Hand-over after a visit to a contract analysis laboratory

They need a two-port screw cap for glass solvent bottles, so a pump can draw from a closed bottle. Their present caps twist the lines at every bottle change. The new one must come off and go on with both lines connected and untwisted.

**Volume and cost:** 20,000 a year, factory cost up to 10 euros.

**Bottle:** 38-430 neck, 37.2 to 37.5 mm over the thread, core 35.1 mm, pitch 4.23 mm, one right-hand start beginning 7.5 mm below the rim. Mouths vary from 25 to 30 mm. The bottle's shoulder starts 24 mm below the rim. They want at least 1.5 turns of thread engaged.

**Lines:** both ports take 1/4-28 UNF flat-bottom fittings with heads up to 14 mm, which seal 6.4 to 8.5 mm down. Fittings are finger-tightened to 300 N mm and changed weekly for five years. Some users run a 1/16 inch line (1.59 mm) straight through into the bottle.

**Pickup:** 1/8 inch tube (3.18 mm), which they stock. It must reach the floor of their smallest bottle, 55 mm below the rim, and be changed by hand with less than 25 N. Flow is up to 10 ml/min, with under 5 mbar lost in the tube.

**Duty:** acetonitrile, methanol, hexane and THF; nothing may leach into them. 4 to 50 °C in use, 1.38 bar of gas pressure on bottles rated for it, and autoclaving at 121 °C with the cap loosened. Staff close caps by hand at 2 to 2.5 N m. A snagged line can tug with 20 N.

**Size:** up to 55 mm across, to fit the bottle tray. Up to 60 g, because the cap hangs on its lines during a change.

# The design

**What the bottle and the hand impose**

1. **Closing force.** Thread friction acts at a mean radius of 18.1 mm and the friction under the collar at about 15.9 mm. With an assumed mean friction of 0.17, thrust = torque / (4.23/2π + 0.17 × 34) = torque / 6.45 mm. That gives 310 N at 2 N m and 390 N at 2.5 N m. I size for 450 N, which is 2.9 N m from a heavy hand.

2. **Pressure.** On the widest mouth, 1.38 bar lifts with π/4 × 30² × 0.138 = 98 N, well under the lightest closing force as tightened. What creep leaves of that force has to be worked out.

**Getting the cap off without twisting the lines**

3. **Split the cap into a turning collar and a still body.** A one-piece cap is cheapest, but it turns the lines about two turns at each change. Rotary unions on a one-piece cap would cure that, but they put a moving seal in each line. With a collar that turns round a plug, the moving joint stays outside the seal and needn't be tight.

4. **Hold the two together with a snap ridge.** The collar's 2.5 mm top flange runs in a groove in the body, between a 34 mm shoulder below and a 30 mm ridge above. The flange bore is 29.5 mm, so the ridge catches 0.25 mm a side when centred. A retaining ring would hold more, but it is another piece to buy and fit. The ridge only lifts the body off the glass and holds it when a line tugs it down out of the collar: 20 N / 23 mm² = 0.9 MPa. Gas pressure and an upward tug push the shoulder against the flange, not the ridge. Play is 0.4 mm endways and 0.3 mm on the diameter.

5. **Shoulder size.** The collar's thread crests must stay outside the neck's 35.1 mm core, so a 34 mm shoulder passes them with at least 0.5 mm a side. The flange bears on about 155 mm² of it: 450 / 155 = 2.9 MPa.

**Sealing mouths from 25 to 30 mm**

6. **A cone in the mouth instead of a liner on the rim.** A flat PTFE face could cover up to 477 mm² of rim on a 25 mm mouth, so 310 N gives only 0.65 MPa. An O-ring that survives THF and hexane is a costly perfluoro grade. A cone from 24.5 to 34 mm over 6.5 mm of height meets every mouth on one narrow ring and centres the body too.

7. **Hollow the cone.** A solid PTFE cone beds in and has little spring left when the cap cools. A hollow 23 mm across and 5 mm deep leaves a lip, 2 mm thick where a 27 mm mouth touches it. I allow 0.35 mm of axial squeeze and estimate that 0.23 mm of it is spring, against 0.11 mm lost in cooling to 4 °C.

**Materials on each side of the seal**

8. **Body: PTFE, turned and milled.** It resists all four solvents and the autoclave. PFA could be moulded, but the thick 29 mm head would sink and void, and coring it would thin the walls round the ports. One chucking cuts hollow, cone, shoulder, groove and ridge, so the seal runs true to the groove.

9. **Collar: 30% glass-filled polypropylene, injection moulded.** It stays dry, so it needn't be PTFE. Turned from 50 mm bar, three quarters of the stock would become chips, which works against the cost aim at 20,000 a year. Aluminium would weigh about 35 g for its 13 cm³, against 15 g, and take the cap to about 65 g. Flange bending is about 450/(2π × 18.8) × 2.9 / (2.5²/6) = 11 MPa.

10. **Collar height and grip.** At 27 mm high, the skirt ends 16.7 to 20.1 mm below the rim on a closed cap. That gives 1.8 turns on a 25 mm mouth and 2.6 on a 30 mm one. Wings out to 55 mm would cut finger force from 55 to 45 N at 2.5 N m, but they would catch the lines. Ten lobes on a 45.5 mm ring do the job, and they also stop the moulding turning while its threaded core unscrews.

**Two ports in a 29 mm head**

11. **Spacing 18.5 mm.** Two 14 mm heads clear each other by 4.5 mm. Wider spacing would push the tube sockets' lead-ins into the corner radius of the hollow. The wall outside a tapped port is 1.5 mm, thinning to 0.9 mm at the chamfered top edge.

12. **Steel thread, PTFE floor.** Weekly changes would wear a PTFE thread, so each port has a bought stainless wire insert of five turns. Finger-tight pull is 300 / (0.2 × 6.35) = 236 N. With half the thread's length in shear, the PTFE bears 236 / (π × 7.53 × 4.5 / 2) = 4.4 MPa. The ferrule seals on a flat floor 8.35 mm down, below the insert, so the steel stays dry. That depth leaves room for the tap's lead. The body stands 10 mm above the collar, which puts the floors clear above the flange and gives fingers a hold.

13. **Passage 1.8 mm.** A 1.59 mm line passes through if no dip tube is in the socket below. A 1/8 inch line stops at the floor.

14. **Pickup pressed into a plain socket.** A barb or nut won't let users refit stock tube so simply. A 3.1 mm reamed socket, 5 mm deep, grips a 3.18 mm tube with 0.02 to 0.11 mm of interference over both tolerances. Both ports have the socket, so either can carry liquid. The tube is 74 mm long, against at most 64.3 mm needed for the smallest bottle, and the user trims it to suit.

**Making**

- Collar: moulded on an unscrewing core whose end forms the flange bore. The thread runs out at the ceiling, the bore's lead-in opens towards the core, and the outside has 0.6° of draft. Walls outside the thread are 2.4 to 4 mm.
- Body: turned from rod, then drilled, tapped and reamed from both ends on a mill. No jaw touches the cone. Gauge it at 23 °C, because PTFE moves with temperature.
- Dip tube: close-tolerance extruded PTFE, 3.18 × 1.58 mm, cut square.
- Bought: two 1/4-28 wire inserts in 316 stainless steel.

**Assembly**

1. Deburr, wash and dry the body.
2. Wind in both inserts to 0.25 mm below the face, break off their tangs and clear the passages.
3. Stand the body on the roof of its hollow. Warm the collar to 80 °C and press it on from above until the ridge snaps through.
4. Check that the collar turns freely and stays on.
5. Push in the dip tube from below.
6. Plug the ports and leak-test on a reference neck.

**Check against the brief**

- Lines connected and untwisted: met; the collar turns endlessly on the body, whose head a hand can steady against drag.
- Thread engagement, at least 1.5 turns: met, 1.8 at worst.
- Bottle shoulder at 24 mm: met, skirt at 20.1 mm at worst.
- Mouths 25 to 30 mm: the cone spans them; sealing to be tested. The lip is soft at 25 mm and nearly solid at 30 mm, so its spring must first be worked out at both, and the hollow reshaped if it falls short.
- Fittings: met for size, floors at 8.35 mm, 14 mm heads clear. Holding 300 N mm isn't shown; creep of the PTFE thread at 4.4 MPa has to be calculated.
- Weekly changes for five years: to be tested.
- 1/16 inch line through: met in a port without the dip tube, with 0.2 mm of clearance. The tube's own 1.58 mm bore won't pass it.
- Pickup to 55 mm: met, 64.7 mm at worst before trimming.
- Tube changed under 25 N: to be tested; I estimate about 21 N at the tightest fit. The tube they stock must also keep to ±0.03 mm, which the lab has to confirm.
- Tube loss under 5 mbar: met, 128 × 0.001 × 0.074 × 1.67×10⁻⁷ / (π × 0.00158⁴) = 81 Pa, or 0.8 mbar.
- Solvents: met for wetted parts, all PTFE. Hexane and THF can swell the collar if spilt on it; soak it in both and recheck its fit before release.
- 1.38 bar, 4 to 50 °C and autoclave: to be tested.
- 20 N tug: to be tested. A straight pull puts 0.9 MPa on the ridge, but a sideways one loads one side of it more. At the limits of size, side play can leave one side no catch, so the ridge must be wider or the play less before that test.
- Closing at 2 to 2.5 N m: not shown; the flange's 11 MPa must be compared with the collar's creep strength at 50 °C.
- 55 mm across: met, 45.5 mm.
- 60 g: met, 45 g.
- 10 euros: not costed; pieces, tooling and assembly must be priced before release. The moulded collar, single machined piece, stock tube and absence of a gasket serve it.

Still open: PTFE creeps, so the cap needs retightening after heat; the lab must say if it can work that way. The tube's grip also relaxes; a partial cure, as the socket relaxes too, is to trim 5 mm off its end and refit it, which costs 5 mm of reach, or to cut a new tube. If the relaxed grip can't carry the tube, the socket needs a positive catch. If the second port is plugged, vacuum builds and starves the pump, so it needs an air inlet. The model has none beyond the port itself; ask the lab what it will connect there.

design.py (build123d, millimetres) builds the pieces and their assembly, and ends with product, the parts list, where each made piece names the folder of its shop programs. Its other words: bodies: what moves as one, the first standing still; joins: how the copies of a body hold; joints: a tree, each at 0 in the pose drawn; holds_by: the pair that keeps a setting, or hand, or load; stops: copies that meet at the end of a range; order: each copy with the way it comes from, and how far; show: about six seconds of the product at work; stands: false if it is held, hung or bolted down; comes_out: pulls right out; tube: a soft hose that may be pinched shut; yearly: how many are made in a year; spec: the ratings, loads, sizes and flows of such a product; tolerances: datums, sizes and fits that matter, by piece.

FILE: design.py
"""Two-port solvent bottle cap: a PTFE body that turns freely in a 38-430 screw collar."""
from math import cos, radians, sin, tan

from build123d import *


# Collar
COLLAR_D = 45.5
COLLAR_H = 27
BAND_H = 4
DRAFT = 0.6
EDGE_R = 0.25
LOBES = 10
CREST_ANGLE = 12
CREST_R = 22.6  # this and the groove's radii are taken just above the band
GROOVE_EDGE_R = 21.8
GROOVE_FLOOR_R = 21.4
GROOVE_W = 2
FLANGE_T = 2.5
FLANGE_BORE = 29.5  # moulded to size
FLANGE_LAND = 1
FLANGE_LEAD_IN = 0.4
CEILING_R = 1
COLLAR_TURN = -22

# Collar thread: 38-430 cap, right hand, one start; it runs out at the ceiling, so that the core unscrews
NECK_THREAD_D = 37.6
NECK_PITCH = 4.23
THREAD_MOUTH_D = 39
THREAD_START = 1.5

# Body
BODY_D = 29
BODY_RISE = 10
TOP_CHAMFER = 0.5
RIDGE_D = 30
RIDGE_H = 1.7
RIDGE_RAMP = 0.7
SIDE_PLAY = 0.3  # of the flange in its groove, on the diameter
END_PLAY = 0.4
SHOULDER_D = 34  # passes the crests of the collar's thread
SHOULDER_T = 2
SHOULDER_CHAMFER = 0.3

# Bottle seal, with no liner or O-ring: a hollow cone, whose lip springs in a 38-430 mouth of 25 to 30
CONE_TIP_D = 24.5
CONE_H = 6.5
HOLLOW_D = 23
HOLLOW_H = 5
HOLLOW_R = 0.4
SEAL_SQUEEZE = 0.35  # along the axis, at the closing torque

# Ports: 1/4-28 UNF with a flat floor, lined with wire inserts
PORT_SPACING = 18.5
PORT_D = 6.35
PORT_PITCH = 0.907
PORT_DEPTH = 8.35
MOUTH_D = 7.7
INSERT_D = 7.53  # 1/4-28 STI thread
INSERT_DRILL_D = 6.6
INSERT_SUNK = 0.25
INSERT_TURNS = 5  # as fitted, so that the last coil lies in full thread
TAP_LEAD = 1.5  # pitches of unfinished thread that the bottoming tap leaves
WIRE_W = 0.8
WIRE_LAND = 0.15
PASSAGE_D = 1.8

SOCKET_D = 3.1  # reamed
SOCKET_DEPTH = 5
SOCKET_MOUTH_D = 3.7
SOCKET_MOUTH_ANGLE = 60
PILOT_D = 2.7  # the tube's end seats on the step down to this hole
PILOT_DEPTH = 5.5

# Dip tube: 1/8 x 1/16 inch
TUBE_D = 3.18  # close-tolerance tube
TUBE_BORE = 1.58
TUBE_L = 74  # cut to suit the bottle

CEILING_Z = COLLAR_H - FLANGE_T
JOURNAL_D = FLANGE_BORE - SIDE_PLAY
SHOULDER_Z = CONE_H + SHOULDER_T
RIDGE_Z = SHOULDER_Z + FLANGE_T + END_PLAY
BODY_H = SHOULDER_Z + FLANGE_T + BODY_RISE
INSERT_L = INSERT_TURNS * PORT_PITCH + WIRE_W
INSERT_TAP_DEPTH = INSERT_SUNK + INSERT_L + TAP_LEAD * PORT_PITCH
PORTS = [(-PORT_SPACING / 2, 0), (PORT_SPACING / 2, 0)]
NECK_THREAD = {"male": False, "d": NECK_THREAD_D, "pitch": NECK_PITCH, "from": [0, 0, THREAD_START], "to": [0, 0, CEILING_Z]}

# Heights above the tube's end
SOCKET_AT = TUBE_L - SOCKET_DEPTH
BODY_AT = SOCKET_AT - HOLLOW_H
COLLAR_AT = BODY_AT + SHOULDER_Z - CEILING_Z
TOP_AT = BODY_AT + BODY_H


def make_collar():
    lean, grip_h = tan(radians(DRAFT)), COLLAR_H - BAND_H
    flute = radians(180 / LOBES - CREST_ANGLE / 2)
    crest_x, crest_y = CREST_R * sin(flute), CREST_R * cos(flute)
    half_flute = [(GROOVE_W / 2, -GROOVE_FLOOR_R), (GROOVE_W / 2, -GROOVE_EDGE_R), (crest_x, -crest_y), (crest_x, -COLLAR_D / 2)]
    with BuildPart() as collar:
        # band and grip
        with BuildSketch(Plane.XZ):
            Polygon((0, 0), (COLLAR_D / 2, 0), (COLLAR_D / 2 - BAND_H * lean, BAND_H), (CREST_R, BAND_H),
                    (CREST_R - grip_h * lean, COLLAR_H), (0, COLLAR_H), align=None)
        revolve(axis=Axis.Z)
        # flutes: between two crests, flanks fall to a narrow groove
        with BuildSketch(Plane.XY.offset(BAND_H)), PolarLocations(0, LOBES):
            Polygon(*[(-x, y) for x, y in half_flute], *reversed(half_flute), align=None)
        extrude(amount=grip_h, taper=-DRAFT, mode=Mode.SUBTRACT)
        fillet(collar.faces().sort_by(Axis.Z)[-1].edges(), EDGE_R)
        # threaded room for the neck, and the flange with its lead-in for the body's ridge
        with BuildSketch(Plane.XZ) as room:
            Polygon((0, 0), (THREAD_MOUTH_D / 2, 0), (NECK_THREAD_D / 2, THREAD_START),
                    (NECK_THREAD_D / 2, CEILING_Z), (FLANGE_BORE / 2 + FLANGE_LEAD_IN, CEILING_Z),
                    (FLANGE_BORE / 2, COLLAR_H - FLANGE_LAND), (FLANGE_BORE / 2, COLLAR_H), (0, COLLAR_H), align=None)
            fillet(room.vertices().sort_by_distance((NECK_THREAD_D / 2, CEILING_Z, 0))[0], CEILING_R)
        revolve(axis=Axis.Z, mode=Mode.SUBTRACT)
    return collar.part


def make_body():
    with BuildPart() as body:
        # from below: hollow sealing cone, thrust shoulder, groove for the flange, retaining ridge, head
        with BuildSketch(Plane.XZ) as outline:
            Polygon((0, HOLLOW_H), (HOLLOW_D / 2, HOLLOW_H), (HOLLOW_D / 2, 0), (CONE_TIP_D / 2, 0),
                    (SHOULDER_D / 2, CONE_H), (SHOULDER_D / 2, SHOULDER_Z), (JOURNAL_D / 2, SHOULDER_Z), (JOURNAL_D / 2, RIDGE_Z),
                    (RIDGE_D / 2, RIDGE_Z), (RIDGE_D / 2, RIDGE_Z + RIDGE_H), (BODY_D / 2, RIDGE_Z + RIDGE_H + RIDGE_RAMP),
                    (BODY_D / 2, BODY_H), (0, BODY_H), align=None)
            fillet(outline.vertices().sort_by_distance((HOLLOW_D / 2, HOLLOW_H, 0))[0], HOLLOW_R)
            chamfer(outline.vertices().sort_by_distance((SHOULDER_D / 2, SHOULDER_Z, 0))[0], SHOULDER_CHAMFER)
        revolve(axis=Axis.Z)
        chamfer(body.faces().sort_by(Axis.Z)[-1].edges(), TOP_CHAMFER)
        # ports and passages
        with Locations((0, 0, BODY_H)), Locations(*PORTS):
            CounterSinkHole(INSERT_D / 2, MOUTH_D / 2, INSERT_TAP_DEPTH, 90)
            Hole(INSERT_DRILL_D / 2, PORT_DEPTH)
            Hole(PASSAGE_D / 2)
        # tube sockets in the roof of the hollow
        with Locations(Location((0, 0, HOLLOW_H), (180, 0, 0))), Locations(*PORTS):
            CounterSinkHole(SOCKET_D / 2, SOCKET_MOUTH_D / 2, SOCKET_DEPTH, SOCKET_MOUTH_ANGLE)
            Hole(PILOT_D / 2, PILOT_DEPTH)
    return body.part


def make_thread_insert():
    # a coil of diamond-section wire, drawn between the major diameters of its two threads
    inner, outer = PORT_D / 2, INSERT_D / 2
    middle, start = (inner + outer) / 2, WIRE_W / 2 - INSERT_L
    with BuildPart() as insert:
        with BuildLine() as path:
            Helix(PORT_PITCH, INSERT_TURNS * PORT_PITCH, middle, center=(0, 0, start))
        with BuildSketch(Plane.XZ), Locations((0, start)):
            Polygon((inner, -WIRE_LAND / 2), (middle, -WIRE_W / 2), (outer, -WIRE_LAND / 2),
                    (outer, WIRE_LAND / 2), (middle, WIRE_W / 2), (inner, WIRE_LAND / 2), align=None)
        sweep(path=path.line, is_frenet=True)
    return insert.part


def make_dip_tube():
    with BuildPart() as tube:
        with BuildSketch():
            Circle(TUBE_D / 2)
            Circle(TUBE_BORE / 2, mode=Mode.SUBTRACT)
        extrude(amount=TUBE_L)
    return tube.part


if __name__ == "__main__":
    insert = make_thread_insert()
    assembly = Compound(children=[
        Location((0, 0, BODY_AT)) * make_body(),  # Body-1
        Location((0, 0, COLLAR_AT), (0, 0, COLLAR_TURN)) * make_collar(),  # Collar-1
        Location((*PORTS[0], TOP_AT - INSERT_SUNK), (0, 0, -90)) * insert,  # Thread insert-1
        Location((*PORTS[1], TOP_AT - INSERT_SUNK), (0, 0, 90)) * insert,  # Thread insert-2
        Location((*PORTS[0], 0)) * make_dip_tube(),  # Dip tube-1
    ])

RATED_BAR = 1.38  # on a bottle rated for pressure
CAP_TURN = 770  # from the thread's first bite to the seal, on a mouth of 27 with the neck's thread 7.5 under its rim
SEAL_TURN = round(360 * SEAL_SQUEEZE / NECK_PITCH)
ON_TUBE = [PORTS[0][0], -TUBE_D / 2, COLLAR_AT - 6]
ON_COLLAR = [CREST_R * cos(radians(COLLAR_TURN)), CREST_R * sin(radians(COLLAR_TURN)), COLLAR_AT + COLLAR_H / 2]

product = {
    "name": "Two-port solvent bottle cap, 38-430",
    "yearly": 20000,
    "pieces": {
        "Collar": {"folder": "collar", "material": "PP-GF30", "finish": "#2f5fb3 plastic", "threads": [NECK_THREAD]},
        "Body": {"folder": "body", "material": "PTFE", "finish": "#f4f4f4 plastic",
                 "threads": [{"male": False, "d": INSERT_D, "pitch": PORT_PITCH, "from": [x, y, BODY_H], "to": [x, y, BODY_H - INSERT_TAP_DEPTH]}
                             for x, y in PORTS]},
        "Thread insert": {"bought": "wire thread insert 1/4-28 UNF, 5 coils", "material": "stainless steel 316", "finish": "stainless steel", "grams": 0.3,
                          "threads": [{"male": male, "d": d, "pitch": PORT_PITCH, "from": [0, 0, 0], "to": [0, 0, -INSERT_L]}
                                      for male, d in [(True, INSERT_D), (False, PORT_D)]]},
        "Dip tube": {"folder": "dip_tube", "material": "PTFE", "finish": "#dedede plastic"},
    },
    "bodies": {"body": ["Body-1", "Thread insert-1", "Thread insert-2"], "collar": ["Collar-1"], "tube": ["Dip tube-1"]},
    "joins": [["Collar-1", "Body-1", "snap"]],  # the ridge holds the collar on and lets it turn
    "joints": [
        # the collar also lifts by its end play, and on a bottle it screws down one pitch a turn
        {"name": "swivel", "type": "hinge", "on": "body", "moves": "collar", "at": [0, 0, BODY_AT + SHOULDER_Z], "axis": [0, 0, -1]},
        {"name": "tube", "type": "slide", "on": "body", "moves": "tube", "at": [*PORTS[0], SOCKET_AT], "axis": [0, 0, -1],
         "range": [0, SOCKET_DEPTH], "comes_out": True, "holds_by": ["Dip tube-1", "Body-1"]},
    ],
    "stops": [{"joint": "tube", "at": 0, "between": ["Dip tube-1", "Body-1"]}],
    "order": [
        {"put": ["Body-1"]},
        {"put": ["Thread insert-1", "Thread insert-2"], "from": [0, 0, 1], "travel": 10},  # wound in by their tangs, which are then broken off
        {"put": ["Collar-1"], "from": [0, 0, 1], "travel": 40},  # pressed on once, warmed to 80 C, so that its flange stretches over the ridge
        {"put": ["Dip tube-1"], "from": [0, 0, -1], "travel": 30},
    ],
    "show": [{"move": {"tube": SOCKET_DEPTH}, "seconds": 0.8}, {"move": {"tube": 0}, "seconds": 0.8},
             {"move": {"swivel": CAP_TURN}, "seconds": 2.4}, {"move": {"swivel": 0}, "seconds": 2.4}],
    "stands": False,
    "tolerances": {  # PTFE is gauged at 23 C; the sealing cone is Ra 0.4, unmarked, and runs true to the groove within 0.05
        "Body": {"general": "ISO 2768-mK", "datums": [[0, 0, BODY_H], [0, JOURNAL_D / 2, SHOULDER_Z + FLANGE_T / 2]],
                 "features": [{"at": [0, RIDGE_D / 2, RIDGE_Z + RIDGE_H / 2], "size": [-0.05, 0.05]},
                              {"at": [0, JOURNAL_D / 2, SHOULDER_Z + FLANGE_T / 2], "size": [-0.05, 0.05]},
                              *[{"at": [x, y, HOLLOW_H + SOCKET_DEPTH / 2], "size": "H9"} for x, y in PORTS],
                              *[{"at": [x, y + PORT_D / 3, BODY_H - PORT_DEPTH], "place": 0.1, "ra": 0.8} for x, y in PORTS]]},
        "Collar": {"datums": [[0, FLANGE_BORE / 2 + 1.5, CEILING_Z], [0, FLANGE_BORE / 2, COLLAR_H - FLANGE_LAND / 2]],
                   "features": [{"at": [0, FLANGE_BORE / 2, COLLAR_H - FLANGE_LAND / 2], "size": [-0.1, 0.1]},
                                {"at": [0, NECK_THREAD_D / 2, COLLAR_H / 2], "size": [0, 0.3]}]},
        "Dip tube": {"features": [{"at": [0, TUBE_D / 2, SOCKET_AT], "size": [-0.03, 0.03]}]},
    },
    "spec": {
        "size": [COLLAR_D, COLLAR_D, TOP_AT], "grams": 45,
        "mates": [["Collar-1", "38-430 cap"], ["Thread insert-1", "1/4-28 port"]],
        "wetted": ["Body-1", "Dip tube-1"], "meets": ["water", "ethanol", "solvents", "autoclave"], "range_c": [4, 121], "bar": RATED_BAR,
        "celsius": [4, 121],  # 121 only in the autoclave, with the cap loose; 50 in use
        "loads": [{"on": "Collar-1", "newtons": 450, "way": [0, 0, -1]}, {"in": "Dip tube-1", "bar": RATED_BAR}],  # the thread's pull at 2.9 N m, rounded up
        "flows": [{"of": "solvent", "bar": RATED_BAR, "in": [*PORTS[0], 1], "out": [*PORTS[0], TOP_AT - 1], "bore": 1.5},
                  {"of": "air", "bar": RATED_BAR, "in": [*PORTS[1], TOP_AT - 1], "out": [*PORTS[1], SOCKET_AT + 1], "bore": 1.5}],
        "acts": [
            {"act": "push dip tube in", "joint": "tube", "from": SOCKET_DEPTH, "to": 0, "grip": "Dip tube-1", "at": ON_TUBE, "hold": "Body-1",
             "by": [["Dip tube-1", "Body-1"]], "curve": [[SOCKET_DEPTH, 0], [4.5, 1], [2.5, 6], [0.2, 12], [0, 15]], "source": "worked"},
            {"act": "fitting nut tighten", "mate": "1/4-28 fitting", "from": 0, "to": 2160, "hold": "Body-1",
             "by": ["thread friction", "ferrule on the port's floor"], "curve": [[0, 5], [1980, 15], [2070, 110], [2160, 300]], "source": "usual finger-tight torque"},
            {"act": "lift", "mate": "38-430 bottle", "from": 0, "to": BODY_AT, "grip": "Collar-1", "at": ON_COLLAR,
             "by": ["weight"], "curve": [[0, 0.5], [BODY_AT, 0.5]], "source": "worked"},
            {"act": "swivel collar", "joint": "swivel", "from": 0, "to": 360, "grip": "Collar-1", "at": ON_COLLAR, "hold": "Body-1",
             "by": [["Collar-1", "Body-1"]], "curve": [[0, 0.5], [5, 0.4], [360, 0.4]], "source": "worked"},
            {"act": "screw cap close", "mate": "38-430 bottle", "from": 0, "to": CAP_TURN, "grip": "Collar-1", "at": ON_COLLAR,
             "by": [["Collar-1", "Body-1"], "thread friction", "cone on the bottle's mouth"],
             "curve": [[0, 10], [CAP_TURN - SEAL_TURN, 30], [CAP_TURN - SEAL_TURN / 2, 900], [CAP_TURN, 2400]], "source": "closure torque tables, 38 mm"},
            {"act": "screw cap open", "mate": "38-430 bottle", "from": CAP_TURN, "to": 0, "grip": "Collar-1", "at": ON_COLLAR,
             "by": [["Collar-1", "Body-1"], "thread friction", "cone on the bottle's mouth"],
             "curve": [[CAP_TURN, 1300], [CAP_TURN - SEAL_TURN / 2, 450], [CAP_TURN - SEAL_TURN, 30], [0, 10]], "source": "closure torque tables, 38 mm"},
            {"act": "fitting nut loosen", "mate": "1/4-28 fitting", "from": 2160, "to": 0, "hold": "Body-1",
             "by": ["thread friction", "ferrule on the port's floor"], "curve": [[2160, 150], [2070, 55], [1980, 15], [0, 5]], "source": "half of the closing torque"},
            {"act": "pull dip tube out", "joint": "tube", "from": 0, "to": SOCKET_DEPTH, "grip": "Dip tube-1", "at": ON_TUBE, "hold": "Body-1",
             "by": [["Dip tube-1", "Body-1"]], "curve": [[0, 13], [0.2, 12], [2.5, 6], [4.5, 1], [SOCKET_DEPTH, 0]], "source": "worked"},
        ],
    },
}
